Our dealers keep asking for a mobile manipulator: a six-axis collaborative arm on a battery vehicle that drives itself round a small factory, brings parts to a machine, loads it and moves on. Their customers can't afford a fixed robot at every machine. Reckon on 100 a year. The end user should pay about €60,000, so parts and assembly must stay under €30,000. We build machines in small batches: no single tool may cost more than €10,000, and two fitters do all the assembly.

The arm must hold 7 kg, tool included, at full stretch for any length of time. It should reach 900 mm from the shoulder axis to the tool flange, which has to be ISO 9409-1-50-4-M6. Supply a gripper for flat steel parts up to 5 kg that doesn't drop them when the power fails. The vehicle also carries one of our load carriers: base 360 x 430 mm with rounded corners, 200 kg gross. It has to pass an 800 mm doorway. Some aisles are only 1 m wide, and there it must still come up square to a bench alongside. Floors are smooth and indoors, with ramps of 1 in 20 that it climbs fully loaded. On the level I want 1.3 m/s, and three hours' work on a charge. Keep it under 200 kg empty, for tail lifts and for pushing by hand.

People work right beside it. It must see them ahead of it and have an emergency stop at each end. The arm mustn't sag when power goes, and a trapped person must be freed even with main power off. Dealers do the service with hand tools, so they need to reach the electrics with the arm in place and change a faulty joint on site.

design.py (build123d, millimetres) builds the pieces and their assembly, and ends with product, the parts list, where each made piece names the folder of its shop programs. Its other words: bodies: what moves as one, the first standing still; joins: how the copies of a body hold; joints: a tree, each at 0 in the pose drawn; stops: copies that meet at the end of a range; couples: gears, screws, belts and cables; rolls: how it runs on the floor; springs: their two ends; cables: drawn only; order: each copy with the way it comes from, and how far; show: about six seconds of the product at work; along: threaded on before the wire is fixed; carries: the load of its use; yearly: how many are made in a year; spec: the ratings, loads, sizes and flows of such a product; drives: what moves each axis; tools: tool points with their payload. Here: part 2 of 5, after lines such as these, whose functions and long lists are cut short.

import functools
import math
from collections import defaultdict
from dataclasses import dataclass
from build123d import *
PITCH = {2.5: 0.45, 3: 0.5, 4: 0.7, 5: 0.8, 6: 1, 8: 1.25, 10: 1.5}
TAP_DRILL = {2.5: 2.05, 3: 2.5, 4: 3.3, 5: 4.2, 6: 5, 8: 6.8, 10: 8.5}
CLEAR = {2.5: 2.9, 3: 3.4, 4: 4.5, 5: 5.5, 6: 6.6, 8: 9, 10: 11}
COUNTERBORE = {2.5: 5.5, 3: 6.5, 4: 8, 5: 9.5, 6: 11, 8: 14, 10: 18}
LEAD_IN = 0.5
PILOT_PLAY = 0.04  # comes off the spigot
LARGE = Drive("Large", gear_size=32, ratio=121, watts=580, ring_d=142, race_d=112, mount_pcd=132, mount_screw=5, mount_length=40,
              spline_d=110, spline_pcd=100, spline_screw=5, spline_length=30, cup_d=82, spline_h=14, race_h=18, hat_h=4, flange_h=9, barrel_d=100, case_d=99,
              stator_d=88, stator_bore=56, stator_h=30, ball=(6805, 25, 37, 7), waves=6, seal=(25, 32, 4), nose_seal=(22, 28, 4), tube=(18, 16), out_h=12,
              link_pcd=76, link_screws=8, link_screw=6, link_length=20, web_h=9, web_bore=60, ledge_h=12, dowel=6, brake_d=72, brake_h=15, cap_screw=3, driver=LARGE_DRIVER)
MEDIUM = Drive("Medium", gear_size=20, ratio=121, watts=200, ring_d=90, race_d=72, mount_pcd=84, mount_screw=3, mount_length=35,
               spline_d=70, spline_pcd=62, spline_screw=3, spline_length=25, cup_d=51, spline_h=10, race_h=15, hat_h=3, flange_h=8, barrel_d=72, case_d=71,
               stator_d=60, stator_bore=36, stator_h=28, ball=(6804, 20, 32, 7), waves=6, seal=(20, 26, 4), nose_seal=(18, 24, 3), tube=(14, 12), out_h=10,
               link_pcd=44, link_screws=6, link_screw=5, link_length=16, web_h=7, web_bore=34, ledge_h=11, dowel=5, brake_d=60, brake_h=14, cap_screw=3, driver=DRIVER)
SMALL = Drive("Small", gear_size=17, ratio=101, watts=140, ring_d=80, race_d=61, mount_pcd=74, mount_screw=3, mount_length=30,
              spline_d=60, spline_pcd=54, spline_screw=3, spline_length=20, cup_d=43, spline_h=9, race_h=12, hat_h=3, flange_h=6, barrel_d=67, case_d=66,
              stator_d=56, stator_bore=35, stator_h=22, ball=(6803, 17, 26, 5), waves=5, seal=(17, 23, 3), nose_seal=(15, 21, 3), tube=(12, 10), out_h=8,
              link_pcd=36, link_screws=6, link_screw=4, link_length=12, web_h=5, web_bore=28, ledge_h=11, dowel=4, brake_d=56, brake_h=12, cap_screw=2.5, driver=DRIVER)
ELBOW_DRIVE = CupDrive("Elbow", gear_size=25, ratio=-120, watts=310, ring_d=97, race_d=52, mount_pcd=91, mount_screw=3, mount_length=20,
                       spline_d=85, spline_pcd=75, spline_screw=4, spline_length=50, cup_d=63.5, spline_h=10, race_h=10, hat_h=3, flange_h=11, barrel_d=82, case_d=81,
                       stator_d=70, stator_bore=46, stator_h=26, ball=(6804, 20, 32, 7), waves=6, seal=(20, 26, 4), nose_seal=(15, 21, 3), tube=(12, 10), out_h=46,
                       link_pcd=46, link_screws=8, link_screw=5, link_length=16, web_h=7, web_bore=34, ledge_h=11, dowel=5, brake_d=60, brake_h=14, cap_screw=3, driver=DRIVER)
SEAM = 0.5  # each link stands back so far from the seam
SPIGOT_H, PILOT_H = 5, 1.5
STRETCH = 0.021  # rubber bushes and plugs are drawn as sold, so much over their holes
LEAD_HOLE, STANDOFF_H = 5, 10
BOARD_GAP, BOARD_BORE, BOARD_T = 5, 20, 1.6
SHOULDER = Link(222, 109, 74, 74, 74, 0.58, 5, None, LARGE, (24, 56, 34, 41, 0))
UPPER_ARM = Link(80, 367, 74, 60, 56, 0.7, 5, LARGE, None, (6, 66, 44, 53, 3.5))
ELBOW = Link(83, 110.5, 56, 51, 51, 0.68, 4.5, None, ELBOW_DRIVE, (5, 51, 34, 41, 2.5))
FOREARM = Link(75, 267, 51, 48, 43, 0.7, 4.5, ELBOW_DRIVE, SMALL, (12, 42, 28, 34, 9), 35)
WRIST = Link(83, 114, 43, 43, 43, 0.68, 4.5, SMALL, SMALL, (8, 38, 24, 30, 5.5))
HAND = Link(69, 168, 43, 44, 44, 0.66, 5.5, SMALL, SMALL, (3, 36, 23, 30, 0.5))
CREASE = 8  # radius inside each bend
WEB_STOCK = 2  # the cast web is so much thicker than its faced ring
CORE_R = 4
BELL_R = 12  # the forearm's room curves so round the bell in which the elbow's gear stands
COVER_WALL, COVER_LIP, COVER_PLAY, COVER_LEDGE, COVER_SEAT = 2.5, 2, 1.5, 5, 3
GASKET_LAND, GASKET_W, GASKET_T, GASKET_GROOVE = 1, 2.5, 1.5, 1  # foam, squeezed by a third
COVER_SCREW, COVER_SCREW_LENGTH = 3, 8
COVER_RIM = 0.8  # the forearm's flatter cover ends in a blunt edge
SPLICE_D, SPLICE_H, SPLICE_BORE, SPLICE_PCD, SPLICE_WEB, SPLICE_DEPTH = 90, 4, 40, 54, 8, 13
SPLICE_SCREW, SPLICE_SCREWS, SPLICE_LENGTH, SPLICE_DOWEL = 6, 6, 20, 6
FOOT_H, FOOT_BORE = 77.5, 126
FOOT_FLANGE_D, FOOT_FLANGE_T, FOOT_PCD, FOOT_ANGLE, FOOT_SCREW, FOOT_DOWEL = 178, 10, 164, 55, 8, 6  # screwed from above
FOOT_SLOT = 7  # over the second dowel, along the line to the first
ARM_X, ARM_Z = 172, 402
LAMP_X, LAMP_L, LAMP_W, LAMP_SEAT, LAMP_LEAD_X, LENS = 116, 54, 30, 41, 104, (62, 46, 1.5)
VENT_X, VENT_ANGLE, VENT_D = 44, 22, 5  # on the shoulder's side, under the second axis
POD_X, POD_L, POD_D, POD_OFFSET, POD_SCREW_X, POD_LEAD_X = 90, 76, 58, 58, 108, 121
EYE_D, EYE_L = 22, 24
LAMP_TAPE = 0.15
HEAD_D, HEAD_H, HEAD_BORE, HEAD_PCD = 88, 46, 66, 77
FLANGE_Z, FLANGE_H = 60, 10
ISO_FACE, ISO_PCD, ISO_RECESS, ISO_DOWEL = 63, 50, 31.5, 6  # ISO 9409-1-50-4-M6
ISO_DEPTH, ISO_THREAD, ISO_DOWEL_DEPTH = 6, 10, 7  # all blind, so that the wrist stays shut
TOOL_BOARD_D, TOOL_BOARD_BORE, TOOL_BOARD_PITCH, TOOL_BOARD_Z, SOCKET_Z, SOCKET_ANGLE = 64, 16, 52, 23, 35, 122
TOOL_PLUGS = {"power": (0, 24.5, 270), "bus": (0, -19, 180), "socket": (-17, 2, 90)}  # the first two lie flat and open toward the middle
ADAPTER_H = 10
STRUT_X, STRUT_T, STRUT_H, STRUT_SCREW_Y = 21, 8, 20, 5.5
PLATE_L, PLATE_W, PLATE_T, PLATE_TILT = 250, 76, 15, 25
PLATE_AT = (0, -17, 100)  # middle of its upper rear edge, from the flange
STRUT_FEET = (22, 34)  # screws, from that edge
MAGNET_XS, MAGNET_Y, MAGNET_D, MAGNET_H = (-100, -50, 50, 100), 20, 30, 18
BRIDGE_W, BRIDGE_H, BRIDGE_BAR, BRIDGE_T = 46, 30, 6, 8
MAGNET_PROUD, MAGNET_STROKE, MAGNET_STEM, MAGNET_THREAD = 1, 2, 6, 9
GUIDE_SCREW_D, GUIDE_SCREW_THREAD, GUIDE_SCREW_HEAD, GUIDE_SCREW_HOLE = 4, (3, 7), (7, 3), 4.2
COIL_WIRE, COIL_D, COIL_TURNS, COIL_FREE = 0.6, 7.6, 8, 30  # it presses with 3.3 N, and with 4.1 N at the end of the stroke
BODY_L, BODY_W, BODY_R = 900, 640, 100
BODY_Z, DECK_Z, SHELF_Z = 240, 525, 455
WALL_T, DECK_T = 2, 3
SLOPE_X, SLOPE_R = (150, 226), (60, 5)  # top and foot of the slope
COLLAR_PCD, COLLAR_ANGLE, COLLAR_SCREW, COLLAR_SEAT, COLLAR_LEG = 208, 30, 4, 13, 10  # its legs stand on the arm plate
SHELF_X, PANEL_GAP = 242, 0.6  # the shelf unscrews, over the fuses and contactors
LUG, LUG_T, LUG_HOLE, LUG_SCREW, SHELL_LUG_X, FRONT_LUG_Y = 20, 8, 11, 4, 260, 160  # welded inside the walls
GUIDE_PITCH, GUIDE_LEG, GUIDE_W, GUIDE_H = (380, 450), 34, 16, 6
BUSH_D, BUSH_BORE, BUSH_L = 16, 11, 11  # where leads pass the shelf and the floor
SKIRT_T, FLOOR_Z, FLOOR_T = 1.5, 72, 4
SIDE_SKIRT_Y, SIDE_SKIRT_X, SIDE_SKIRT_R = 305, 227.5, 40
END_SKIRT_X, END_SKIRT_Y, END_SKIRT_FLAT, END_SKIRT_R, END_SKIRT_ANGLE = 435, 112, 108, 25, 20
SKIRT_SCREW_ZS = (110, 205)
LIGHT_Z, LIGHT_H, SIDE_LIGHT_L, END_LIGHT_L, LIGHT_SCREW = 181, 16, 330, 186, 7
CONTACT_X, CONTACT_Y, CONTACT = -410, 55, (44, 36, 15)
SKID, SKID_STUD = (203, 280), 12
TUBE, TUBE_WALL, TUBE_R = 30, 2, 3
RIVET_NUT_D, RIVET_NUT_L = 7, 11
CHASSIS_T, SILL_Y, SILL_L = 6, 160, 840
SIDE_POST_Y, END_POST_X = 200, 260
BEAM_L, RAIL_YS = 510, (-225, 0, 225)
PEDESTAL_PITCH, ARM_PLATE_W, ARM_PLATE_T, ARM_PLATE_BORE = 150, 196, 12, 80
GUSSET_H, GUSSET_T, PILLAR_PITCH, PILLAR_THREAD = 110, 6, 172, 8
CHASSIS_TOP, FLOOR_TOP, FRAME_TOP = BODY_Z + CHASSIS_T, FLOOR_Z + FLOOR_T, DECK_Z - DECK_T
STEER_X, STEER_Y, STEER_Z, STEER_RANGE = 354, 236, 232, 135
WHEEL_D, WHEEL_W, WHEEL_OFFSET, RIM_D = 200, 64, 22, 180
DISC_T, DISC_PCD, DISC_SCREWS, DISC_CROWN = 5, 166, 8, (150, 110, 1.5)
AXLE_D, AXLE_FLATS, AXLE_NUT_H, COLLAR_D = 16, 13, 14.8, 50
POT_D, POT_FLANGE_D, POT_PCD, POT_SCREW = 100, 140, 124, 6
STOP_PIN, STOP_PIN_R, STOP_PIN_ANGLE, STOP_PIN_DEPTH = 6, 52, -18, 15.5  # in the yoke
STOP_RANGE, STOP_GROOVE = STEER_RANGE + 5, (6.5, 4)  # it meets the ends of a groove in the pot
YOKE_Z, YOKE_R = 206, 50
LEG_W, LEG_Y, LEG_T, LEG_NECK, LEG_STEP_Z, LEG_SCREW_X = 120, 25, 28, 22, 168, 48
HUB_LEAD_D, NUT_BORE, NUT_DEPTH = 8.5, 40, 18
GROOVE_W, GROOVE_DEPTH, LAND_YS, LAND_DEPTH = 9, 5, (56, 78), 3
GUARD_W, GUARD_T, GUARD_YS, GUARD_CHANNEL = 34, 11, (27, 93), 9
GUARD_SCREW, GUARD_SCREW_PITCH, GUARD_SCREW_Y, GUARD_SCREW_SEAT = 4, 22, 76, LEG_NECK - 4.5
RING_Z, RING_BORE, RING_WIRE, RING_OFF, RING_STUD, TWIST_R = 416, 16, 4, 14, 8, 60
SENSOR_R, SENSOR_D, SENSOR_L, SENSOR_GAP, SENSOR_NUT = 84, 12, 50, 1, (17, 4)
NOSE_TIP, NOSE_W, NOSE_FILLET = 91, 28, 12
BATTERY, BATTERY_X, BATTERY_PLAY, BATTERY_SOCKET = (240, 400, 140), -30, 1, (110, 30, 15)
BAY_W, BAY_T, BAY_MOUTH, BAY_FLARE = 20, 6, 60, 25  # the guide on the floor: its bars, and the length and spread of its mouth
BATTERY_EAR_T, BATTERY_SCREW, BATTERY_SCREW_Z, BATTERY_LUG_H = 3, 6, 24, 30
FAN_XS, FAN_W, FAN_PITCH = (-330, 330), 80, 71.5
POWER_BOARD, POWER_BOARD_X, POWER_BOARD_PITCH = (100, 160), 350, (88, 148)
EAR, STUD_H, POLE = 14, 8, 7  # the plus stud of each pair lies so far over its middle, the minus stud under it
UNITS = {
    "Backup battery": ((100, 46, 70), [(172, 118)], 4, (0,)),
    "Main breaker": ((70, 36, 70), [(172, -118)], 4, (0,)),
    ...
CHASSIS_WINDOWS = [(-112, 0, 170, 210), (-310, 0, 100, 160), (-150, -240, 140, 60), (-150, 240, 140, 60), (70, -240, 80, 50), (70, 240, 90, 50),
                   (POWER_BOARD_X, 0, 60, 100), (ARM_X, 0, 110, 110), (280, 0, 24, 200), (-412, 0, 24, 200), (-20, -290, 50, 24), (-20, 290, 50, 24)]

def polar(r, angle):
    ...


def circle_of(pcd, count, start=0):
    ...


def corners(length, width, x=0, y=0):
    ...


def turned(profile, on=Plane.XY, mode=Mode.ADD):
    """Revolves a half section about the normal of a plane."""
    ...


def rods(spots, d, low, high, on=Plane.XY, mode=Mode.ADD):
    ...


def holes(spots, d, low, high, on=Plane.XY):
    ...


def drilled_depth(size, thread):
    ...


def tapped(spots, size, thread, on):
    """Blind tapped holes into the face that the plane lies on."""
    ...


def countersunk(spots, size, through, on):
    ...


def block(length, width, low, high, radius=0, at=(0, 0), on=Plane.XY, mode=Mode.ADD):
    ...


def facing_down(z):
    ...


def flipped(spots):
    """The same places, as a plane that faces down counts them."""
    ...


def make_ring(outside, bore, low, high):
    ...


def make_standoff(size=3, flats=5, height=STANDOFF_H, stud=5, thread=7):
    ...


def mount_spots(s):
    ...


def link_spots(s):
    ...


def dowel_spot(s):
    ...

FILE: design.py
# ================================================================ Arm links
@functools.cache
def pipe_bend(link, inset=0, start=SEAM, past=-SEAM):
    """The skin of a link, or what lies `inset` inside it: two straights and a bend, each of four quarter surfaces."""
    r0, r1, r2 = link.r_in - inset, link.r_bend - inset, link.r_out - inset
    z0, x1, x2 = link.rise - link.r_bend - CREASE, link.r_in + CREASE, link.reach + past

    def rail(u, v):
        x, z = r0 * u, link.rise - r1 * u
        return [(x, r0 * v, start), (x, r0 * v, z0), (x, r0 * v, z0 + link.full * (z - z0)),
                (x1 - link.full * (x1 - x), r1 * v, z), (x1, r1 * v, z), (x2, r2 * v, link.rise - r2 * u)]

    square = [(1, 0), (1, 1), (0, 1), (-1, 1), (-1, 0), (-1, -1), (0, -1), (1, -1), (1, 0)]
    faces = [Face.make_bezier_surface([rail(*c)[a:b] for c in square[k:k + 3]], [[w] * (b - a) for w in (1, math.sqrt(0.5), 1)])
             for k in (0, 2, 4, 6) for a, b in ((0, 2), (1, 5), (4, 6))]
    rims = Wire.combine([e for f in faces for e in f.edges() if abs(e.center().Z - start) < 1e-6 or abs(e.center().X - x2) < 1e-6])
    return Solid(Shell(faces + [Face(rim) for rim in rims])).fix()


def far_end(link):
    """The seam at the far end, looking out; its x points to the inside of the bend."""
    return Plane((link.reach, 0, link.rise), x_dir=(0, 0, -1), z_dir=(1, 0, 0))


NEAR_END = facing_down(0)


def cover_plane(link):
    run, climb = polar(1, link.cover_angle)
    return Plane((0, 0, link.rise), x_dir=(run, 0, climb), z_dir=(-climb, 0, run)).offset(link.cover[0])


def cover_spots(link):
    return [(0, -link.cover[3]), (0, link.cover[3])]


def opening(link, low, high, less=0):
    """The oval under a cover, through which a driver reaches the link's screws, and a hand the plugs."""
    _, length, width, _, shift = link.cover
    on, chord = cover_plane(link), math.hypot(length, width)
    nose = chord * (chord - length + width) / (2 * length)  # radius at the ends of a four-centre oval
    x, y = length - nose + (nose - less) * width / chord, (nose - less) * length / chord
    points = [(x, -y), (length - less, 0), (x, y), (0, width - less), (-x, y), (less - length, 0), (-x, -y), (0, less - width), (x, -y)]
    points = [on.from_local_coords((shift + u, v, low)) for u, v in points]
    return Solid.extrude(Face(Wire([Edge.make_three_point_arc(*points[k:k + 3]) for k in (0, 2, 4, 6)])), on.z_dir * (high - low))


def room_ends(link):
    """How far the cored room stays from the near and the far seam."""
    seat = lambda s: s.ledge_h - s.z_seat
    near = seat(LARGE) if link is SHOULDER else SPLICE_H + 0.5 + SPLICE_WEB + WEB_STOCK if link is ELBOW else link.driven_by.z_web + WEB_STOCK
    return near, seat(link.holds) if link.holds else SPLICE_DEPTH - SPLICE_H


def over_bell(link):
    """What the bell and the cover's ledge leave for the room, in x and z."""
    side, top = link.driven_by.recess[0] / 2 + link.wall, room_ends(link)[0]
    ledge, slope = cover_plane(link).offset(-COVER_LEDGE).origin, math.tan(math.radians(link.cover_angle))
    nook, end = (ledge.X + (top - ledge.Z) / slope, top, CORE_R + 1), (link.reach, ledge.Z + (link.reach - ledge.X) * slope)
    return Face(rounded_path([(side, 0), (side, top, BELL_R), nook, end, (link.reach, 0)], closed=True))


@functools.cache
def room(link):
    """The cored inside of a link."""
    near, far = room_ends(link)
    with BuildPart() as inside:
        add(pipe_bend(link, link.wall))
        if link is FOREARM:
            extrude(Plane.XZ * over_bell(link), link.r_in, both=True, mode=Mode.INTERSECT)
        else:
            split(bisect_by=Plane.XY.offset(near), keep=Keep.TOP)
            split(bisect_by=cover_plane(link).offset(-COVER_LEDGE), keep=Keep.BOTTOM)
        holes([(0, 0)], 2 * link.r_out, -far, 1, far_end(link))
        flats = inside.faces().filter_by(GeomType.PLANE).edges()
        rounds = inside.faces().filter_by(GeomType.CYLINDER).edges() if link is FOREARM else []
        fillet([edge for edge in [*flats, *rounds] if not (edge in flats and edge in rounds)], CORE_R)
    return inside.part


def seat_thread(s):
    """The ledge's thickness at the screws, where the cored room has its rounded corner. The elbow's holes lie in its wall, and are blind."""
    return s.mount_length - s.z_mount + s.z_seat if s is ELBOW_DRIVE else s.ledge_h + (3 if s is LARGE else 1)


def cut_seat(s, on):
    """The seat of a cartridge: mouth, shoulder with its tapped holes, and pilot bore."""
    deep = s.z_seat - s.ledge_h - 1
    turned([(0, 1), (s.mouth_d + 3, 1), (s.mouth_d + 2 * LEAD_IN, -SEAM), (s.mouth_d, -SEAM - LEAD_IN), (s.mouth_d, s.z_seat), (s.barrel_d, s.z_seat, LEAD_IN), (s.barrel_d, deep), (0, deep)], on, Mode.SUBTRACT)
    tapped(mount_spots(s), s.mount_screw, seat_thread(s) + 2 * PITCH[s.mount_screw], on.offset(s.z_seat))


def socket_profile(s):
    """The spigot and the recess with which a link sits on a drive's output flange, from outside to inside."""
    return [(s.spigot_d, SEAM), (s.spigot_d, -SPIGOT_H, LEAD_IN), (s.out_d, -SPIGOT_H, LEAD_IN), (s.out_d, s.out_h)]


def faced_d(pcd, screw):
    return pcd + COUNTERBORE[screw] + 1


def cut_web(s):
    """Spigot, recess, faced web and holes at the near end of a cast link."""
    turned([(0, -SPIGOT_H), (s.spigot_d, -SPIGOT_H, LEAD_IN), (s.spigot_d, 1), (0, 1)])
    top = s.z_web + WEB_STOCK + 1
    faced = faced_d(s.link_pcd, s.link_screw)
    mouth, floor = s.recess
    bell = [(mouth, floor), (s.out_d, floor, LEAD_IN)] if s is ELBOW_DRIVE else []
    turned([(0, -SPIGOT_H), (mouth + 2 * LEAD_IN, -SPIGOT_H), (mouth, LEAD_IN - SPIGOT_H), *bell, (s.out_d, s.out_h), (s.web_bore, s.out_h), (s.web_bore, s.z_web),
            (faced, s.z_web), (faced, top), (0, top)], mode=Mode.SUBTRACT)
    holes(link_spots(s), CLEAR[s.link_screw], 0, top)
    holes([dowel_spot(s)], s.dowel, 0, top)


SPLICE_SPOTS, SPLICE_PIN = circle_of(SPLICE_PCD, SPLICE_SCREWS, 30), (SPLICE_PCD / 2, 0)
SPLICE_SEAT = SPLICE_H + 0.5


def cast_link(link):
    """Skin, cored room, cover face and the machined ends that all links share."""
    add(pipe_bend(link))
    add(room(link), mode=Mode.SUBTRACT)
    split(bisect_by=cover_plane(link), keep=Keep.BOTTOM)
    add(opening(link, -COVER_LEDGE - 1, 1), mode=Mode.SUBTRACT)
    holes(cover_spots(link), COVER_SCREW, -COVER_LEDGE - 2, 1, cover_plane(link))
    holes(cover_spots(link), TAP_DRILL[COVER_SCREW], -drilled_depth(COVER_SCREW, COVER_LEDGE + 2), 0, cover_plane(link))
    if link.driven_by:
        cut_web(link.driven_by)
    if link.holds:
        cut_seat(link.holds, far_end(link))


def vent_plane():
    """It lies on the shoulder's skin."""
    ray = Axis((VENT_X, 0, SHOULDER.rise), (0, *polar(1, 180 + VENT_ANGLE)))
    spot, normal = next(hit for face in pipe_bend(SHOULDER).faces() for hit in face.find_intersection_points(ray) if hit[0].Y < 0)
    return Plane(spot, z_dir=normal)


VENT_PLANE = vent_plane()


def make_shoulder():
    with BuildPart() as shoulder:
        cast_link(SHOULDER)
        cut_seat(LARGE, NEAR_END)
        holes([(0, 0)], VENT_D, -2 * SHOULDER.wall, SHOULDER.wall, VENT_PLANE)
    return shoulder.part


def make_vent():
    with BuildPart() as vent:
        turned([(0, -SHOULDER.wall), (VENT_D * (1 + STRETCH), -SHOULDER.wall, 0.3), (VENT_D * (1 + STRETCH), 0, 0.3), (0, 0)])
    return vent.part


def make_upper_arm():
    with BuildPart() as arm:
        cast_link(UPPER_ARM)
        end, deep = far_end(UPPER_ARM), SPLICE_H - SPLICE_DEPTH - 1
        turned([(0, -2), (SPLICE_D - PILOT_PLAY, -2), (SPLICE_D - PILOT_PLAY, SPLICE_SEAT, LEAD_IN), (0, SPLICE_SEAT)], end)
        holes([(0, 0)], SPLICE_BORE, deep, SPLICE_SEAT, end)
        holes(SPLICE_SPOTS, SPLICE_SCREW, deep, SPLICE_SEAT, end)
        holes([SPLICE_PIN], SPLICE_DOWEL, deep, SPLICE_SEAT, end)
    return arm.part


def make_elbow():
    with BuildPart() as elbow:
        cast_link(ELBOW)
        web, top, faced = SPLICE_SEAT + SPLICE_WEB, SPLICE_SEAT + SPLICE_WEB + WEB_STOCK + 1, faced_d(SPLICE_PCD, SPLICE_SCREW)
        turned([(0, SEAM), (SPLICE_D + 2 * LEAD_IN, SEAM), (SPLICE_D, SEAM + LEAD_IN), (SPLICE_D, SPLICE_SEAT), (SPLICE_BORE, SPLICE_SEAT), (SPLICE_BORE, web),
                (faced, web), (faced, top), (0, top)], mode=Mode.SUBTRACT)
        holes(SPLICE_SPOTS, CLEAR[SPLICE_SCREW], 0, top)
        holes([SPLICE_PIN], SPLICE_DOWEL, 0, top)
    return elbow.part


def make_forearm():
    with BuildPart() as forearm:
        cast_link(FOREARM)
    return forearm.part


def make_wrist():
    with BuildPart() as wrist:
        cast_link(WRIST)
    return wrist.part


LAMP_PLANE = Plane.XY.offset(HAND.rise + LAMP_SEAT)
POD_SIDE = facing_down(HAND.rise - HAND.r_out)
POD_SCREW, POD_SCREW_LENGTH, POD_SEAT = 4, 25, 20


def make_hand():
    with BuildPart() as hand:
        cast_link(HAND)
        block(LAMP_L + 0.4, LAMP_W + 0.4, 0, 10, LAMP_W, (LAMP_X, 0), LAMP_PLANE, Mode.SUBTRACT)
        holes([(LAMP_LEAD_X, 0)], LEAD_HOLE, -6, 1, LAMP_PLANE)
        holes([(POD_SCREW_X, 0)], POD_SCREW, -HAND.wall - 1, 1, POD_SIDE)
        holes([(POD_LEAD_X, 0)], LEAD_HOLE, -HAND.wall - 1, 1, POD_SIDE)
    return hand.part


def gasket_band(link, low, play=0):
    return opening(link, low, GASKET_GROOVE, -GASKET_LAND - GASKET_W - play) - opening(link, low - 1, GASKET_GROOVE + 1, play - GASKET_LAND)


def make_gasket(link):
    with BuildPart() as gasket:
        add(gasket_band(link, GASKET_GROOVE - GASKET_T))
    return gasket.part


def make_cover(link):
    """The cap on the outside of a bend."""
    on = cover_plane(link)
    with BuildPart() as cover:
        add(pipe_bend(link))
        if link is FOREARM:
            split(bisect_by=on.offset(COVER_RIM), keep=Keep.TOP)
            extrude(cover.faces().filter_by(GeomType.PLANE), COVER_RIM)
        else:
            split(bisect_by=on, keep=Keep.TOP)
        add(opening(link, -COVER_LIP, 0.5, COVER_PLAY))
        add(pipe_bend(link, COVER_WALL) & opening(link, -COVER_LIP - 1, 80, COVER_PLAY + 2), mode=Mode.SUBTRACT)
        add(gasket_band(link, -1, 0.3), mode=Mode.SUBTRACT)
        holes(cover_spots(link), CLEAR[COVER_SCREW], 0, 60, on)
        holes(cover_spots(link), COUNTERBORE[COVER_SCREW], COVER_SEAT, 60, on)
    return cover.part


FOOT_SPOTS, FOOT_PINS = corners(*polar(FOOT_PCD, FOOT_ANGLE)), circle_of(FOOT_PCD, 2, 90)


def foot_profile():
    """The foot hangs on the first drive's output as a link does, so its base is at z = FOOT_H."""
    s, outside, flange = LARGE, 2 * SHOULDER.r_in, FOOT_H - FOOT_FLANGE_T
    return [(FOOT_BORE, FOOT_H, 1), (FOOT_FLANGE_D, FOOT_H, 1), (FOOT_FLANGE_D, flange, LEAD_IN), (outside, flange, 1), (outside, SEAM, LEAD_IN), *socket_profile(s),
            (s.web_bore, s.out_h, LEAD_IN), (s.web_bore, s.z_web, LEAD_IN), (FOOT_BORE, s.z_web, 3)]


def foot_slot():
    """The first dowel places the foot; the second stands in this slot, and only clocks it."""
    with BuildSketch(mode=Mode.PRIVATE) as outline, Locations(FOOT_PINS[1]):
        SlotOverall(FOOT_SLOT, FOOT_DOWEL + PILOT_PLAY, rotation=90)
    return outline.sketch


def make_foot():
    with BuildPart() as foot:
        turned(foot_profile())
        holes(link_spots(LARGE), CLEAR[LARGE.link_screw], 0, LARGE.z_web)
        holes([dowel_spot(LARGE)], LARGE.dowel, 0, LARGE.z_web)
        holes(FOOT_SPOTS, CLEAR[FOOT_SCREW], FOOT_H - FOOT_FLANGE_T, FOOT_H)
        holes(FOOT_PINS[:1], FOOT_DOWEL, FOOT_H - FOOT_FLANGE_T, FOOT_H)
        extrude(Plane.XY.offset(FOOT_H) * foot_slot(), FOOT_FLANGE_T, (0, 0, -1), mode=Mode.SUBTRACT)
    return foot.part


def make_indicator():
    """Its body lies in a seat of the link, and its wider lens on the skin."""
    length, width, t = LENS
    with BuildPart() as lamp:
        block(length, width, -10, 10, width, (LAMP_X, 0), LAMP_PLANE)
        holes([(0, 0)], 2 * (HAND.r_out + LAMP_TAPE), -HAND.reach, 0, far_end(HAND))
        block(LAMP_L, LAMP_W, 0, 10, LAMP_W, (LAMP_X, 0), LAMP_PLANE)
        rods([(0, 0)], 2 * (HAND.r_out + t), -HAND.reach, 0, far_end(HAND), Mode.INTERSECT)
    return lamp.part


POD_PLANE = Plane((POD_X, 0, HAND.rise - POD_OFFSET), x_dir=(0, 0, -1), z_dir=(1, 0, 0))


def make_eye_pod():
    """The rounded housing of the wrist camera."""
    with BuildPart() as pod:
        with BuildSketch(Plane(POD_PLANE.origin, x_dir=POD_PLANE.x_dir, z_dir=-POD_PLANE.y_dir)) as section:
            Rectangle(POD_D / 2, POD_L, align=Align.MIN)
            rim = section.vertices().group_by(Axis.X)[-1].sort_by(Axis.Y)
            fillet(rim[0], POD_D / 2 - 1)
            fillet(section.vertices().group_by(Axis.X)[-1].sort_by(Axis.Y)[-1], 8)
        revolve(axis=Axis(POD_PLANE.origin, POD_PLANE.z_dir))
        holes([(0, 0)], 2 * HAND.r_out, -HAND.reach, 5, far_end(HAND))
        holes([(4, 0)], EYE_D + 0.2, POD_L - EYE_L, POD_L + 1, POD_PLANE)
        block(POD_X + POD_L - EYE_L - POD_LEAD_X + 8, 14, -5, 26, 4, ((POD_X + POD_L - EYE_L + POD_LEAD_X) / 2, 0), POD_SIDE, Mode.SUBTRACT)
        holes([(POD_SCREW_X, 0)], CLEAR[POD_SCREW], -5, 60, POD_SIDE)
        holes([(POD_SCREW_X, 0)], COUNTERBORE[POD_SCREW], POD_SEAT, 60, POD_SIDE)
    return pod.part


def make_wrist_camera():
    with BuildPart() as camera:
        turned([(0, 0), (EYE_D, 0, 0.5), (EYE_D, EYE_L, 1), (12, EYE_L), (10, EYE_L - 2), (0, EYE_L - 2)])
    return camera.part


# ================================================================ Tool
HEAD_SPOTS, ISO_SPOTS, ISO_PIN = circle_of(HEAD_PCD, 4, 45), circle_of(ISO_PCD, 4, 45), (0, ISO_PCD / 2)
TOOL_BOARD_SPOTS = circle_of(TOOL_BOARD_PITCH, 2)
SOCKET_PLANE = Plane((0, 0, SOCKET_Z), x_dir=(0, 0, 1), z_dir=(*polar(1, SOCKET_ANGLE), 0))


def head_profile():
    s = SMALL
    return [(HEAD_BORE, HEAD_H, LEAD_IN), (HEAD_D, HEAD_H, LEAD_IN), (HEAD_D, SEAM, LEAD_IN), *socket_profile(s), (s.web_bore, s.out_h, LEAD_IN), (s.web_bore, s.z_web, LEAD_IN), (HEAD_BORE, s.z_web)]


def make_tool_head():
    with BuildPart() as head:
        turned(head_profile())
        holes(link_spots(SMALL), CLEAR[SMALL.link_screw], 0, SMALL.z_web)
        holes([dowel_spot(SMALL)], SMALL.dowel, 0, SMALL.z_web)
        holes(TOOL_BOARD_SPOTS, 3, 0, SMALL.z_web)
        tapped(HEAD_SPOTS, 4, 9, Plane.XY.offset(HEAD_H))
        holes([(0, 0)], 8, HEAD_BORE / 2 - 2, HEAD_D, SOCKET_PLANE)
    return head.part


def flange_profile():
    top = HEAD_H + FLANGE_H
    return [(HEAD_BORE - PILOT_PLAY, HEAD_H - 2, LEAD_IN), (HEAD_BORE - PILOT_PLAY, HEAD_H), (HEAD_D, HEAD_H, LEAD_IN), (HEAD_D, top, 1), (ISO_FACE, top),
            (ISO_FACE, FLANGE_Z, LEAD_IN), (0, FLANGE_Z), (0, HEAD_H - 2)]


def make_tool_flange():
    with BuildPart() as flange:
        turned(flange_profile())
        holes(HEAD_SPOTS, CLEAR[4], HEAD_H, FLANGE_Z)
        holes(HEAD_SPOTS, COUNTERBORE[4], HEAD_H + 5, FLANGE_Z)
        face = Plane.XY.offset(FLANGE_Z)
        turned([(0, -ISO_DEPTH), (ISO_RECESS, -ISO_DEPTH), (ISO_RECESS, -LEAD_IN), (ISO_RECESS + 2 * LEAD_IN, 0), (0, 0)], face, Mode.SUBTRACT)
        tapped(ISO_SPOTS, 6, ISO_THREAD, face)
        holes([ISO_PIN], ISO_DOWEL, -ISO_DOWEL_DEPTH, 0, face)
    return flange.part

def make_tool_board():
    with BuildPart() as board:
        rods([(0, 0)], TOOL_BOARD_D, 0, BOARD_T)
        holes([(0, 0)], TOOL_BOARD_BORE, 0, BOARD_T)
        holes(TOOL_BOARD_SPOTS, 3.2, 0, BOARD_T)
        holes([(x, TOOL_PLUGS["power"][1] - 2.54) for x in (-1.25, 1.25)], 1.7, 0, BOARD_T)  # the power plug's pegs
    return board.part


def make_tool_socket():
    with BuildPart() as socket:
        turned([(0, -10), (8, -10, 0.5), (8, 0), (12, 0), (12, 3, 0.5), (9, 3), (9, 8, 0.5), (0, 8)])
    return socket.part


STRUT_SPOTS = corners(2 * STRUT_X, 2 * STRUT_SCREW_Y)
PLATE_PLANE = Plane(PLATE_AT, x_dir=(-1, 0, 0), z_dir=(0, polar(1, PLATE_TILT)[0], -polar(1, PLATE_TILT)[1]))


def adapter_profile():
    pilot = ISO_RECESS - PILOT_PLAY
    return [(16, -3, LEAD_IN), (pilot, -3, LEAD_IN), (pilot, 0), (ISO_FACE, 0, LEAD_IN), (ISO_FACE, ADAPTER_H, LEAD_IN), (16, ADAPTER_H, LEAD_IN)]


def make_adapter():
    with BuildPart() as adapter:
        turned(adapter_profile())
        holes(ISO_SPOTS, CLEAR[6], 0, ADAPTER_H)
        holes(ISO_SPOTS, COUNTERBORE[6], 3.5, ADAPTER_H)
        holes([ISO_PIN], ISO_DOWEL, 0, ADAPTER_H)
        holes(STRUT_SPOTS, CLEAR[4], 0, ADAPTER_H)
        holes(STRUT_SPOTS, COUNTERBORE[4], 0, 4.5)
    return adapter.part


def strut_outline():
    """The strut as it is cut, in y and z of the flange."""
    on_plate = lambda along, up: tuple(PLATE_PLANE.from_local_coords((0, along, up)))[1:]
    heel, toe = STRUT_FEET[0] - 7, STRUT_FEET[1] + 7
    with BuildSketch() as outline:
        Polygon((-STRUT_H / 2, ADAPTER_H), (STRUT_H / 2, ADAPTER_H), (STRUT_H / 2, ADAPTER_H + 20), on_plate(toe, 26), on_plate(toe, 0), on_plate(heel, 0),
                on_plate(heel - 4, 14), (-STRUT_H / 2, ADAPTER_H + 20), align=None)
        fillet(outline.vertices().sort_by_distance(on_plate(toe, 26))[0], 14)
        with Locations((3, 50), (7, 75)):
            Circle(4, mode=Mode.SUBTRACT)
    return outline.sketch


def make_strut():
    with BuildPart() as strut:
        extrude(Plane.YZ * strut_outline(), STRUT_T / 2, both=True)
        tapped([(0, -STRUT_SCREW_Y), (0, STRUT_SCREW_Y)], 4, 8, facing_down(ADAPTER_H))
        tapped([(0, -along) for along in STRUT_FEET], 4, 8, Plane(PLATE_AT, x_dir=PLATE_PLANE.x_dir, z_dir=-PLATE_PLANE.z_dir))
    return strut.part


MAGNET_SPOTS = [(x, MAGNET_Y) for x in MAGNET_XS]
BRIDGE_SPOTS = [(x + side * (BRIDGE_W - BRIDGE_BAR) / 2, MAGNET_Y) for x in MAGNET_XS for side in (-1, 1)]
STRUT_FOOT_SPOTS = [(side * STRUT_X, along) for side in (-1, 1) for along in STRUT_FEET]
JUNCTION, JUNCTION_Y, JUNCTION_PITCH, JUNCTION_SEAT = (26, 20, 14), 58, 16, 10
JUNCTION_SPOTS = [(side * JUNCTION_PITCH / 2, JUNCTION_Y) for side in (-1, 1)]
PLATE_SEAT = 7  # screw heads lie so far under the plate's top
MAGNET_POLE = -PLATE_T - MAGNET_PROUD
MAGNET_BACK, BRIDGE_SEAT = MAGNET_POLE + MAGNET_H, BRIDGE_H - BRIDGE_BAR
MAGNET_TOP = BRIDGE_SEAT - MAGNET_STROKE


def make_tool_plate():
    with BuildPart() as plate:
        block(PLATE_L, PLATE_W, -PLATE_T, 0, 4, (0, PLATE_W / 2))
        holes(MAGNET_SPOTS, MAGNET_D + 0.5, -PLATE_T, 0)
        for spots, size in ((BRIDGE_SPOTS, 3), (STRUT_FOOT_SPOTS, 4)):
            holes(spots, CLEAR[size], -PLATE_T, 0)
            holes(spots, COUNTERBORE[size], -PLATE_T, -PLATE_SEAT)
        tapped(JUNCTION_SPOTS, 3, 8, Plane.XY)
    return plate.part


def bridge_outline():
    with BuildSketch() as outline:
        Rectangle(BRIDGE_W, BRIDGE_H, align=(Align.CENTER, Align.MIN))
        fillet(outline.vertices().group_by(Axis.Y)[-1], 5)
        Rectangle(BRIDGE_W - 2 * BRIDGE_BAR, BRIDGE_SEAT, align=(Align.CENTER, Align.MIN), mode=Mode.SUBTRACT)
    return outline.sketch


def make_bridge():
    with BuildPart() as bridge:
        extrude(Plane.XZ * bridge_outline(), BRIDGE_T / 2, both=True)
        tapped(circle_of(BRIDGE_W - BRIDGE_BAR, 2), 3, 7, facing_down(0))
        holes([(0, 0)], GUIDE_SCREW_HOLE, BRIDGE_SEAT, BRIDGE_H)
    return bridge.part


def make_magnet():
    """Its pole stands proud of the plate by more than bridge, plate and magnet stray, and the work can push it back flush."""
    with BuildPart() as magnet:
        size, floor = GUIDE_SCREW_THREAD[0], MAGNET_TOP - MAGNET_THREAD
        turned([(0, MAGNET_POLE), (MAGNET_D, MAGNET_POLE, 0.5), (MAGNET_D, MAGNET_BACK, 0.5), (MAGNET_STEM, MAGNET_BACK), (MAGNET_STEM, MAGNET_TOP, 0.3),
                (size, MAGNET_TOP), (size, floor), (0, floor)])
    return magnet.part


def make_shoulder_screw():
    """z = 0 is the face under its head."""
    (size, length), (head, high), shoulder = GUIDE_SCREW_THREAD, GUIDE_SCREW_HEAD, MAGNET_TOP - BRIDGE_H
    with BuildPart() as screw:
        turned([(0, shoulder - length), (size, shoulder - length, 0.3), (size, shoulder), (GUIDE_SCREW_D, shoulder), (GUIDE_SCREW_D, 0), (head, 0), (head, high, 0.3), (0, high)])
        with BuildSketch(Plane.XY.offset(high)):
            RegularPolygon(1, 6, major_radius=False)
        extrude(amount=-2, mode=Mode.SUBTRACT)
    return screw.part


def make_magnet_spring():
    with BuildPart() as spring:
        rods([(0, 0)], COIL_D, 0, BRIDGE_SEAT - MAGNET_BACK)
        holes([(0, 0)], COIL_D - 2 * COIL_WIRE, 0, BRIDGE_SEAT - MAGNET_BACK)
    return spring.part


def make_junction():
    with BuildPart() as junction:
        block(JUNCTION[0], JUNCTION[1], 0, JUNCTION[2], 3)
        holes(circle_of(JUNCTION_PITCH, 2), CLEAR[3], 0, JUNCTION[2])
        holes(circle_of(JUNCTION_PITCH, 2), COUNTERBORE[3], JUNCTION_SEAT, JUNCTION[2])
    return junction.part


# ================================================================ Wheel module
POT_SPOTS = circle_of(POT_PCD, 4, 45)
POT_FLANGE_Z = STEER_Z - BODY_Z
POT_END = MEDIUM.z_seat - MEDIUM.ledge_h


def pot_profile():
    """The seat of a steering drive under the chassis."""
    s, outside = MEDIUM, POT_D - 0.2
    return [(s.barrel_d, POT_END, LEAD_IN), (outside, POT_END, 1), (outside, POT_FLANGE_Z), (POT_FLANGE_D, POT_FLANGE_Z, LEAD_IN), (POT_FLANGE_D, -SEAM, LEAD_IN),
            (s.mouth_d, -SEAM, LEAD_IN), (s.mouth_d, s.z_seat), (s.barrel_d, s.z_seat, LEAD_IN)]


def stop_groove():
    with BuildSketch(mode=Mode.PRIVATE) as outline:
        SlotArc(Edge.make_circle(STOP_PIN_R, start_angle=-STOP_RANGE, end_angle=STOP_RANGE), STOP_GROOVE[0], rotation=STOP_PIN_ANGLE)
    return outline.sketch


def make_steering_pot():
    with BuildPart() as pot:
        turned(pot_profile())
        holes(mount_spots(MEDIUM), MEDIUM.mount_screw, POT_END, MEDIUM.z_seat)
        holes(POT_SPOTS, CLEAR[POT_SCREW], POT_FLANGE_Z, 0)
        holes(POT_SPOTS, COUNTERBORE[POT_SCREW], -3.5, 0)
        extrude(stop_groove(), SEAM + STOP_GROOVE[1], (0, 0, -1), mode=Mode.SUBTRACT)
    return pot.part


YOKE_H, STOP_PIN_SPOT = STEER_Z - YOKE_Z, polar(STOP_PIN_R, STOP_PIN_ANGLE)
LEG_SCREW_SPOTS = [(side * LEG_SCREW_X, LEG_Y + LEG_NECK / 2) for side in (-1, 1)]
LEG_SCREW, LEG_SCREW_LENGTH, LEG_SCREW_SEAT = 10, 30, 11  # the joint stays shut to 220 N m of side moment


def yoke_outline():
    """The leg's side is -y, and the nose for the sensor points along +x."""
    half, back, side = LEG_W / 2, -LEG_Y - LEG_NECK, NOSE_W / 2
    root = (math.sqrt(YOKE_R ** 2 - side ** 2), side)
    with BuildSketch() as outline:
        with BuildLine():
            Polyline(polar(YOKE_R, 165), (-half, -LEG_Y + 5), (-half, back), (half, back), (half, -side), (NOSE_TIP, -side), (NOSE_TIP, side), root)
            ThreePointArc(root, (0, YOKE_R), polar(YOKE_R, 165))
        make_face()
        fillet([outline.vertices().sort_by_distance((*corner, 0))[0] for corner in ((half, -side), root)], NOSE_FILLET)
    return outline.sketch


def make_yoke():
    """The head of a wheel leg. It hangs on the steering drive's output as a link does, so z points down."""
    s = MEDIUM
    with BuildPart() as yoke:
        extrude(Plane.XY.offset(SEAM) * yoke_outline(), YOKE_H - SEAM, (0, 0, 1))
        turned([(0, -SPIGOT_H), (s.spigot_d, -SPIGOT_H, LEAD_IN), (s.spigot_d, 1), (0, 1)])
        turned([(0, -SPIGOT_H), (s.out_d + 2 * LEAD_IN, -SPIGOT_H), (s.out_d, LEAD_IN - SPIGOT_H), (s.out_d, s.out_h), (s.web_bore, s.out_h), (s.web_bore, YOKE_H), (0, YOKE_H)], mode=Mode.SUBTRACT)
        holes(link_spots(s), CLEAR[s.link_screw], 0, YOKE_H)
        holes([(0, 0)], faced_d(s.link_pcd, s.link_screw), s.z_web, YOKE_H)
        holes([dowel_spot(s)], s.dowel, 0, YOKE_H)
        holes([STOP_PIN_SPOT], STOP_PIN, 0, SEAM + STOP_PIN_DEPTH)
        holes(flipped(LEG_SCREW_SPOTS), CLEAR[LEG_SCREW], 0, YOKE_H)
        holes(flipped(LEG_SCREW_SPOTS), COUNTERBORE[LEG_SCREW], 0, LEG_SCREW_SEAT)
    return yoke.part


LEG_H = YOKE_Z - WHEEL_D / 2
LEG_THREAD = 18
LEG_TOP = Plane((0, LEG_H, 0), x_dir=(1, 0, 0), z_dir=(0, 1, 0))


def leg_outline():
    with BuildSketch() as outline:
        Circle(LEG_W / 2)
        Rectangle(LEG_W, LEG_H, align=(Align.CENTER, Align.MIN))
    return outline.sketch


def axle_outline(play=0):
    with BuildSketch() as outline:
        Circle(AXLE_D / 2 + play)
        Rectangle(AXLE_FLATS + 2 * play, 2 * AXLE_D, mode=Mode.INTERSECT)
    return outline.sketch


def axle_slot():
    with BuildSketch() as outline:
        RectangleRounded(AXLE_FLATS + 0.1, AXLE_D + 0.2, 3)
    return outline.sketch


GUARD_SPOTS = [(side * GUARD_SCREW_PITCH / 2, GUARD_SCREW_Y) for side in (-1, 1)]


def lead_slot(low, high):
    """The way of the hub motor's lead between two heights, with round ends."""
    with BuildSketch(mode=Mode.PRIVATE) as outline, Locations((0, (low + high) / 2)):
        SlotOverall(high - low, GROOVE_W, rotation=90)
    return outline.sketch


def leg_groove():
    return lead_slot(GUARD_YS[0], LEG_H + GROOVE_W)


def make_leg():
    """The plate of a wheel leg, about the axle: y is up, and z points away from the wheel."""
    step, bevel = LEG_STEP_Z - WHEEL_D / 2, LEG_T - LEG_NECK
    with BuildPart() as leg:
        extrude(leg_outline(), LEG_T, (0, 0, 1))
        with BuildSketch(Plane.YZ):
            Polygon((step - bevel, LEG_T), (step, LEG_NECK), (LEG_H, LEG_NECK), (LEG_H, LEG_T), align=None)
        extrude(amount=LEG_W, both=True, mode=Mode.SUBTRACT)
        extrude(axle_slot(), LEG_T, (0, 0, 1), mode=Mode.SUBTRACT)  # flats take the motor's torque
        holes([(0, 0)], NUT_BORE - 2, LEG_T - NUT_DEPTH, LEG_T)
        holes([(0, 0)], NUT_BORE, LEG_T - 3, LEG_T)
        tapped([(x, LEG_Y - y) for x, y in LEG_SCREW_SPOTS], LEG_SCREW, LEG_THREAD, LEG_TOP)
        extrude(leg_groove(), GROOVE_DEPTH, (0, 0, 1), mode=Mode.SUBTRACT)
        holes(GUARD_SPOTS, CLEAR[GUARD_SCREW], 0, LEG_NECK)
        holes(GUARD_SPOTS, COUNTERBORE[GUARD_SCREW], GUARD_SCREW_SEAT, LEG_NECK)
    return leg.part


def guard_outline():
    with BuildSketch() as outline, Locations((0, sum(GUARD_YS) / 2)):
        RectangleRounded(GUARD_W, GUARD_YS[1] - GUARD_YS[0], 4)
    return outline.sketch


def guard_channels():
    """Each with its depth: the land, and the open ways under and over it."""
    low, high = GUARD_YS[0] - GROOVE_W, GUARD_YS[1] + GROOVE_W
    return [(lead_slot(LAND_YS[0] - GROOVE_W, LAND_YS[1] + GROOVE_W), LAND_DEPTH), (lead_slot(low, LAND_YS[0]), GUARD_CHANNEL), (lead_slot(LAND_YS[1], high), GUARD_CHANNEL)]


def make_lead_guard():
    """It lies on the leg's inner face, between the lead and the wheel; built about the axle."""
    with BuildPart() as guard:
        extrude(guard_outline(), GUARD_T, (0, 0, -1))
        for channel, depth in guard_channels():
            extrude(channel, depth, (0, 0, -1), mode=Mode.SUBTRACT)
        holes(GUARD_SPOTS, GUARD_SCREW, -GUARD_T, 0)
    return guard.part


def make_lead_ring():
    """z = 0 is the face that bears on the post, and the lead runs along y."""
    with BuildPart() as ring:
        turned([(0, -RING_STUD), (5, -RING_STUD, 0.5), (5, 0), (10, 0), (10, 2, 0.5), (3, 2), (3, RING_OFF - (RING_BORE + RING_WIRE) / 2), (0, RING_OFF - (RING_BORE + RING_WIRE) / 2)])
        with Locations(Plane.XZ), Locations((0, RING_OFF)):
            Torus((RING_BORE + RING_WIRE) / 2, RING_WIRE / 2)
    return ring.part


def make_steering_sensor():
    """It looks down from z = 0."""
    with BuildPart() as sensor:
        turned([(0, 0), (SENSOR_D, 0, 0.5), (SENSOR_D, SENSOR_L - 8), (SENSOR_D - 2, SENSOR_L - 8), (SENSOR_D - 2, SENSOR_L, 1), (0, SENSOR_L)])
    return sensor.part


HUB_FACE = LEG_Y + WHEEL_OFFSET - WHEEL_W / 2  # from the leg to the wheel
HUB_BACK = HUB_FACE + WHEEL_W
AXLE_LENGTH = LEG_T - NUT_DEPTH + AXLE_NUT_H


def make_hub_stator():
    """Axle, collar and core of the hub motor; z = 0 is the face that bears on the leg."""
    with BuildPart() as stator:
        turned([(0, 0), (COLLAR_D, 0, 0.5), (COLLAR_D, -HUB_FACE - 8), (RIM_D - 40, -HUB_FACE - 8), (RIM_D - 40, -HUB_BACK + 14), (20, -HUB_BACK + 14), (20, -HUB_BACK + 8), (0, -HUB_BACK + 8)])
        extrude(axle_outline(), AXLE_LENGTH, (0, 0, 1))
    return stator.part


DISC_SPOTS = circle_of(DISC_PCD, DISC_SCREWS, 10)


def make_hub_rotor():
    with BuildPart() as rotor:
        back, tread = -HUB_BACK + DISC_T, RIM_D - 4
        turned([(COLLAR_D + 0.1, -HUB_FACE), (RIM_D, -HUB_FACE, 1), (RIM_D, -HUB_FACE - DISC_T), (tread, -HUB_FACE - DISC_T), (tread, back), (0, back), (0, back + 2.5), (20.1, back + 2.5),
                (20.1, back + 8), (RIM_D - 38, back + 8), (RIM_D - 38, -HUB_FACE - 7), (COLLAR_D + 0.1, -HUB_FACE - 7)])
        holes(DISC_SPOTS, 3, back, back + 8)
    return rotor.part


def make_tyre():
    with BuildPart() as tyre:
        near, far = -HUB_FACE - DISC_T, -HUB_BACK + DISC_T
        with BuildSketch(Plane.XZ):
            with BuildLine():
                Polyline((RIM_D / 2 + 3, near), (RIM_D / 2 - 2, near), (RIM_D / 2 - 2, far), (RIM_D / 2 + 3, far))
                ThreePointArc((RIM_D / 2 + 3, far), (WHEEL_D / 2, (near + far) / 2), (RIM_D / 2 + 3, near))
            make_face()
        revolve(axis=Axis.Z)
    return tyre.part


def disc_profile():
    foot, top, high = DISC_CROWN
    return [(0, 0), (RIM_D, 0), (RIM_D, DISC_T, 1.5), (foot, DISC_T), (top, DISC_T + high), (0, DISC_T + high)]


def make_wheel_disc():
    with BuildPart() as disc:
        turned(disc_profile())
        countersunk(flipped(DISC_SPOTS), 3, DISC_T, Plane.XY.offset(DISC_T))
    return disc.part


def make_axle_cap():
    with BuildPart() as cap:
        turned([(0, 0), (NUT_BORE * (1 + STRETCH), 0, 1), (NUT_BORE * (1 + STRETCH), 3), (0, 3)])
    return cap.part


# ================================================================ Frame
TUBE_FACE = Plane((TUBE / 2, 0, 0), x_dir=(0, 0, 1), z_dir=(1, 0, 0))
LOWER_POST_L, DECK_POST_L = BODY_Z - FLOOR_TOP, FRAME_TOP - CHASSIS_TOP - 2 * TUBE
PEDESTAL_POST_L, RAIL_L = ARM_Z - ARM_PLATE_T - CHASSIS_TOP, GUIDE_PITCH[0] - TUBE
LOWER_POST_NUTS = [z - FLOOR_TOP for z in SKIRT_SCREW_ZS]
BEAM_NUTS = [(BEAM_L + side * GUIDE_PITCH[1]) / 2 for side in (-1, 1)]
DECK_POST_NUTS = [RING_Z - CHASSIS_TOP - TUBE]


def square_tube(length, places=()):
    with BuildPart() as tube:
        block(TUBE, TUBE, 0, length, TUBE_R)
        block(TUBE - 2 * TUBE_WALL, TUBE - 2 * TUBE_WALL, 0, length, TUBE_R - TUBE_WALL, mode=Mode.SUBTRACT)
        if places:
            holes([(z, 0) for z in places], RIVET_NUT_D, -TUBE_WALL - 1, 1, TUBE_FACE)
    return tube.part


def make_rivet_nut():
    """Its rim and the bulge behind the wall are left off"""
    return make_ring(RIVET_NUT_D, 5, -RIVET_NUT_L, 0)


def make_lower_post():
    return square_tube(LOWER_POST_L, LOWER_POST_NUTS)


def make_sill():
    return square_tube(SILL_L)


def make_deck_post():
    return square_tube(DECK_POST_L, DECK_POST_NUTS)


def make_pedestal_post():
    return square_tube(PEDESTAL_POST_L)


def make_deck_beam():
    return square_tube(BEAM_L, BEAM_NUTS)


def make_deck_rail():
    return square_tube(RAIL_L)


def gusset_outline():
    """It stands on the chassis, between a pedestal post and the sill."""
    span = SILL_Y - PEDESTAL_PITCH / 2 - TUBE
    with BuildSketch() as outline:
        Polygon((0, 0), (span, 0), (span, TUBE), (8, GUSSET_H), (0, GUSSET_H), align=None)
    return outline.sketch


def make_gusset():
    with BuildPart() as gusset:
        extrude(gusset_outline(), GUSSET_T, (0, 0, 1))
    return gusset.part


STEER_SPOTS, SENSOR_SPOTS = corners(2 * STEER_X, 2 * STEER_Y), corners(2 * (STEER_X - SENSOR_R), 2 * STEER_Y)
SHELL_SPOTS, SHELL_HOLE = corners(2 * SHELL_LUG_X, BODY_W - 2 * (WALL_T + LUG_HOLE)), 5
FRONT_LUG_SPOTS = [(BODY_L / 2 - WALL_T - LUG_HOLE, side * FRONT_LUG_Y) for side in (-1, 1)]


def unit_screw_spots(name, at=(0, 0)):
    size, _, _, across = UNITS[name]
    return [(at[0] + side * (size[0] + EAR) / 2, at[1] + y) for side in (-1, 1) for y in across]


def power_board_spots(x=0):
    """A post at each corner, and one beside the middle studs of each row."""
    return corners(*POWER_BOARD_PITCH, x) + [(x + side * POWER_BOARD_PITCH[0] / 2, 0) for side in (-1, 1)]


def chassis_taps():
    taps = defaultdict(list)
    taps[POT_SCREW] += [(x + u, y + v) for x, y in STEER_SPOTS for u, v in POT_SPOTS]
    taps[3] += power_board_spots(POWER_BOARD_X)
    for name, (_, places, size, _) in UNITS.items():
        taps[size] += [spot for at in places for spot in unit_screw_spots(name, at)]
    return taps


def chassis_outline():
    inset = WALL_T + 1
    with BuildSketch() as outline:
        RectangleRounded(BODY_L - 2 * inset, BODY_W - 2 * inset, BODY_R - inset)
        with Locations(*STEER_SPOTS):
            Circle(POT_D / 2 + 0.1, mode=Mode.SUBTRACT)
        with Locations(*SENSOR_SPOTS):
            Circle(SENSOR_D / 2 + 0.25, mode=Mode.SUBTRACT)
        for x, y, length, width in CHASSIS_WINDOWS:
            with Locations((x, y)):
                RectangleRounded(length, width, 10, mode=Mode.SUBTRACT)
    return outline.sketch


def make_chassis():
    with BuildPart() as chassis:
        extrude(chassis_outline(), CHASSIS_T, (0, 0, 1))
        for size, spots in chassis_taps().items():
            holes(spots, size, 0, CHASSIS_T)
        holes(SHELL_SPOTS + FRONT_LUG_SPOTS, SHELL_HOLE, 0, CHASSIS_T)
    return chassis.part


def end_skirt_path():
    """Outside corners and radii of half an end skirt, from its face to its inner end."""
    turn = 90 + END_SKIRT_ANGLE
    horn = END_SKIRT_FLAT + END_SKIRT_R * math.tan(math.radians(turn / 2))
    knee = END_SKIRT_X - (horn - END_SKIRT_Y) / math.tan(math.radians(END_SKIRT_ANGLE))
    return [(END_SKIRT_X, horn, END_SKIRT_R), (knee, END_SKIRT_Y, 2), (SIDE_SKIRT_X + 1, END_SKIRT_Y)]


CONTACT_SPOTS = [(CONTACT_X + along, side * CONTACT_Y) for side in (-1, 1) for along in (-14, 14)]
FAN_SPOTS = [spot for x in FAN_XS for spot in corners(FAN_PITCH, FAN_PITCH, x)[::3]]
SKID_SPOTS = corners(2 * SKID[0], 2 * SKID[1])
FLOOR_TAPS, FLOOR_BUSHES = CONTACT_SPOTS + FAN_SPOTS, [(CONTACT_X, side * CONTACT_Y) for side in (-1, 1)]


def rounded_path(path, closed=False):
    """A wire through (x, y) corners; a third value is the corner's radius."""
    points, edges, last = [Vector(*p[:2]) for p in path], [], None
    for k, (corner, p) in enumerate(zip(path, points)):
        a = b = p
        if len(corner) > 2:
            u, v = (points[k - 1] - p).normalized(), (points[(k + 1) % len(path)] - p).normalized()
            half = math.radians(u.get_angle(v)) / 2
            a, b = (p + way * corner[2] / math.tan(half) for way in (u, v))
        if last is None:
            first = a
        else:
            edges.append(Edge.make_line(last, a))
        if a != b:
            edges.append(Edge.make_three_point_arc(a, p + (u + v).normalized() * corner[2] * (1 / math.sin(half) - 1), b))
        last = b
    return Wire(edges + [Edge.make_line(last, first)] * closed)


def floor_outline():
    quarter = [*end_skirt_path()[:2], (SIDE_SKIRT_X, END_SKIRT_Y, 2), (SIDE_SKIRT_X, SIDE_SKIRT_Y, SIDE_SKIRT_R)]
    half = quarter + [(-x, y, r) for x, y, r in reversed(quarter)]
    with BuildSketch() as outline:
        add(Face(rounded_path(half + [(-x, -y, r) for x, y, r in half], closed=True)))
        with Locations(*SKID_SPOTS):
            Circle(CLEAR[6] / 2, mode=Mode.SUBTRACT)
        with Locations(*FLOOR_BUSHES):
            Circle(BUSH_D / 2, mode=Mode.SUBTRACT)
        with Locations(*[(x, 0) for x in FAN_XS]), GridLocations(12, 0, 5, 1):
            SlotOverall(56, 7, rotation=90, mode=Mode.SUBTRACT)
    return outline.sketch


def make_floor():
    with BuildPart() as floor:
        extrude(floor_outline(), FLOOR_T, (0, 0, 1))
        holes(FLOOR_TAPS, 4, 0, FLOOR_T)
    return floor.part


BAY_X, BATTERY_END = BATTERY[0] / 2 + BATTERY_PLAY, BATTERY[1] / 2
BATTERY_SPOTS = [(side * (BAY_X + BAY_W / 2), BATTERY_SCREW_Z) for side in (-1, 1)]  # on the battery's outer end


def battery_guide_outline():
    """Two rails with a flared mouth toward -y, and the stop that joins them."""
    stop, throat, mouth = BATTERY_END + BATTERY_PLAY, -BATTERY_END - 10, -BATTERY_END - BAY_MOUTH
    half = [(BAY_X, stop), (BAY_X, throat), (BAY_X + BAY_FLARE, mouth), (BAY_X + BAY_FLARE + BAY_W, mouth), (BAY_X + BAY_W, throat), (BAY_X + BAY_W, stop + BAY_W)]
    with BuildSketch() as outline:
        Polygon(*half, *[(-x, y) for x, y in reversed(half)], align=None)
        fillet(outline.vertices(), 4)
    return outline.sketch


def make_battery_guide():
    with BuildPart() as guide:
        extrude(battery_guide_outline(), BAY_T, (0, 0, 1))
    return guide.part


def battery_lug_outline():
    """About its screw; it stands on the guide."""
    with BuildSketch() as outline:
        with Locations((0, BAY_T - BATTERY_SCREW_Z)):
            Rectangle(BAY_W - 2, BATTERY_LUG_H, align=(Align.CENTER, Align.MIN))
        fillet(outline.vertices().group_by(Axis.Y)[-1], 4)
    return outline.sketch


def make_battery_lug():
    with BuildPart() as lug:
        extrude(battery_lug_outline(), BAY_T, (0, 0, 1))
        holes([(0, 0)], BATTERY_SCREW, 0, BAY_T)
    return lug.part


PILLAR_SPOTS, PILLAR_H = corners(PILLAR_PITCH, PILLAR_PITCH)[2:], SHELF_Z - DECK_T - ARM_Z  # they carry the shelf's rear edge
COLLAR_SPOTS = corners(*polar(COLLAR_PCD, COLLAR_ANGLE))


def arm_plate_outline():
    with BuildSketch() as outline:
        RectangleRounded(ARM_PLATE_W, ARM_PLATE_W, 12)
        Circle(ARM_PLATE_BORE / 2, mode=Mode.SUBTRACT)
    return outline.sketch


def make_arm_plate():
    with BuildPart() as plate:
        extrude(arm_plate_outline(), ARM_PLATE_T, (0, 0, 1))
        holes(FOOT_SPOTS, FOOT_SCREW, 0, ARM_PLATE_T)
        holes(FOOT_PINS, FOOT_DOWEL, 0, ARM_PLATE_T)
        tapped(PILLAR_SPOTS, LUG_SCREW, PILLAR_THREAD, Plane.XY.offset(ARM_PLATE_T))
        holes(COLLAR_SPOTS, COLLAR_SCREW, 0, ARM_PLATE_T)
    return plate.part


def make_shelf_pillar():
    return make_standoff(LUG_SCREW, 7, PILLAR_H, 6, 10)


def make_cable_bush():
    return make_ring(BUSH_D * (1 + STRETCH), BUSH_BORE, 0, BUSH_L)


# ================================================================ Skirts and body
def inner_path(path, t):
    """The other face of a sheet, which lies to the left of the path."""
    points, out = [Vector(*p[:2]) for p in path], []
    left = lambda a, b: Vector(a.Y - b.Y, b.X - a.X).normalized()
    for k, (corner, p) in enumerate(zip(path, points)):
        normals = [left(points[j], points[j + 1]) for j in (k - 1, k) if 0 <= j < len(path) - 1]
        q = p + (normals[0] + normals[-1]) * t / (1 + normals[0].dot(normals[-1]))
        out.append((q.X, q.Y, *(r - math.copysign(t, normals[0].cross(normals[-1]).Z) for r in corner[2:])))
    return out


def folded(path, t):
    """The section of a bent sheet."""
    outer, inner = rounded_path(path), rounded_path(inner_path(path, t))
    ends = [Edge.make_line(a[:2], b[:2]) for a, b in zip(path[::len(path) - 1], inner_path(path, t)[::len(path) - 1])]
    return Face(Wire.combine([*outer.edges(), *inner.edges(), *ends])[0])


def both_sides(half):
    return [(p[0], -p[1], *p[2:]) for p in reversed(half)] + half


SKIRT_ZS = (FLOOR_TOP + 0.5, BODY_Z - 0.5)
SIDE_SKIRT_PATH = both_sides([(SIDE_SKIRT_Y, SIDE_SKIRT_X, SIDE_SKIRT_R), (END_SKIRT_Y + 1, SIDE_SKIRT_X)])
END_SKIRT_PATH = both_sides(end_skirt_path())


def light_screw_spots(length):
    return circle_of(length + 2 * LIGHT_SCREW, 2)


def face_at(x, z=0):
    """An upright face that looks along +x; its own x runs across."""
    return Plane((x, 0, z), x_dir=(0, 1, 0), z_dir=(1, 0, 0))


def skirt(path, light, post):
    with BuildPart() as sheet:
        extrude(Plane.XY.offset(SKIRT_ZS[0]) * folded(path, SKIRT_T), SKIRT_ZS[1] - SKIRT_ZS[0], (0, 0, 1))
        face = face_at(max(p[0] for p in path), LIGHT_Z)
        block(light + 0.6, LIGHT_H + 0.6, -3, 1, LIGHT_H, on=face, mode=Mode.SUBTRACT)
        holes(light_screw_spots(light), CLEAR[3], -3, 1, face)
        holes([(post, z) for z in SKIRT_SCREW_ZS], CLEAR[5], -BODY_W, BODY_W, Plane.XZ)
    return sheet.part


def make_side_skirt():
    return skirt(SIDE_SKIRT_PATH, SIDE_LIGHT_L, SIDE_POST_Y)


def make_end_skirt():
    return skirt(END_SKIRT_PATH, END_LIGHT_L, END_POST_X)


def make_light_bar(length):
    with BuildPart() as bar:
        block(length + 2 * LIGHT_SCREW + 12, LIGHT_H + 8, -SKIRT_T - 10, -SKIRT_T, 3)
        block(length, LIGHT_H, -SKIRT_T, 2, LIGHT_H)
        chamfer(bar.faces().sort_by(Axis.Z)[-1].edges(), 1.5)
        holes(light_screw_spots(length), 3, -SKIRT_T - 8, -SKIRT_T)
    return bar.part


WALL_TAB = 10  # the end walls run on so far past their corners
SIDE_WALL_X = BODY_L / 2 - BODY_R - WALL_TAB
END_WALL_PATH = both_sides([(BODY_L / 2, BODY_W / 2, BODY_R), (SIDE_WALL_X, BODY_W / 2)])
DECK_PATH = [(SHELF_X, SHELF_Z), (SLOPE_X[1], SHELF_Z, SLOPE_R[1]), (SLOPE_X[0], DECK_Z, SLOPE_R[0]), (-BODY_L / 2, DECK_Z)]
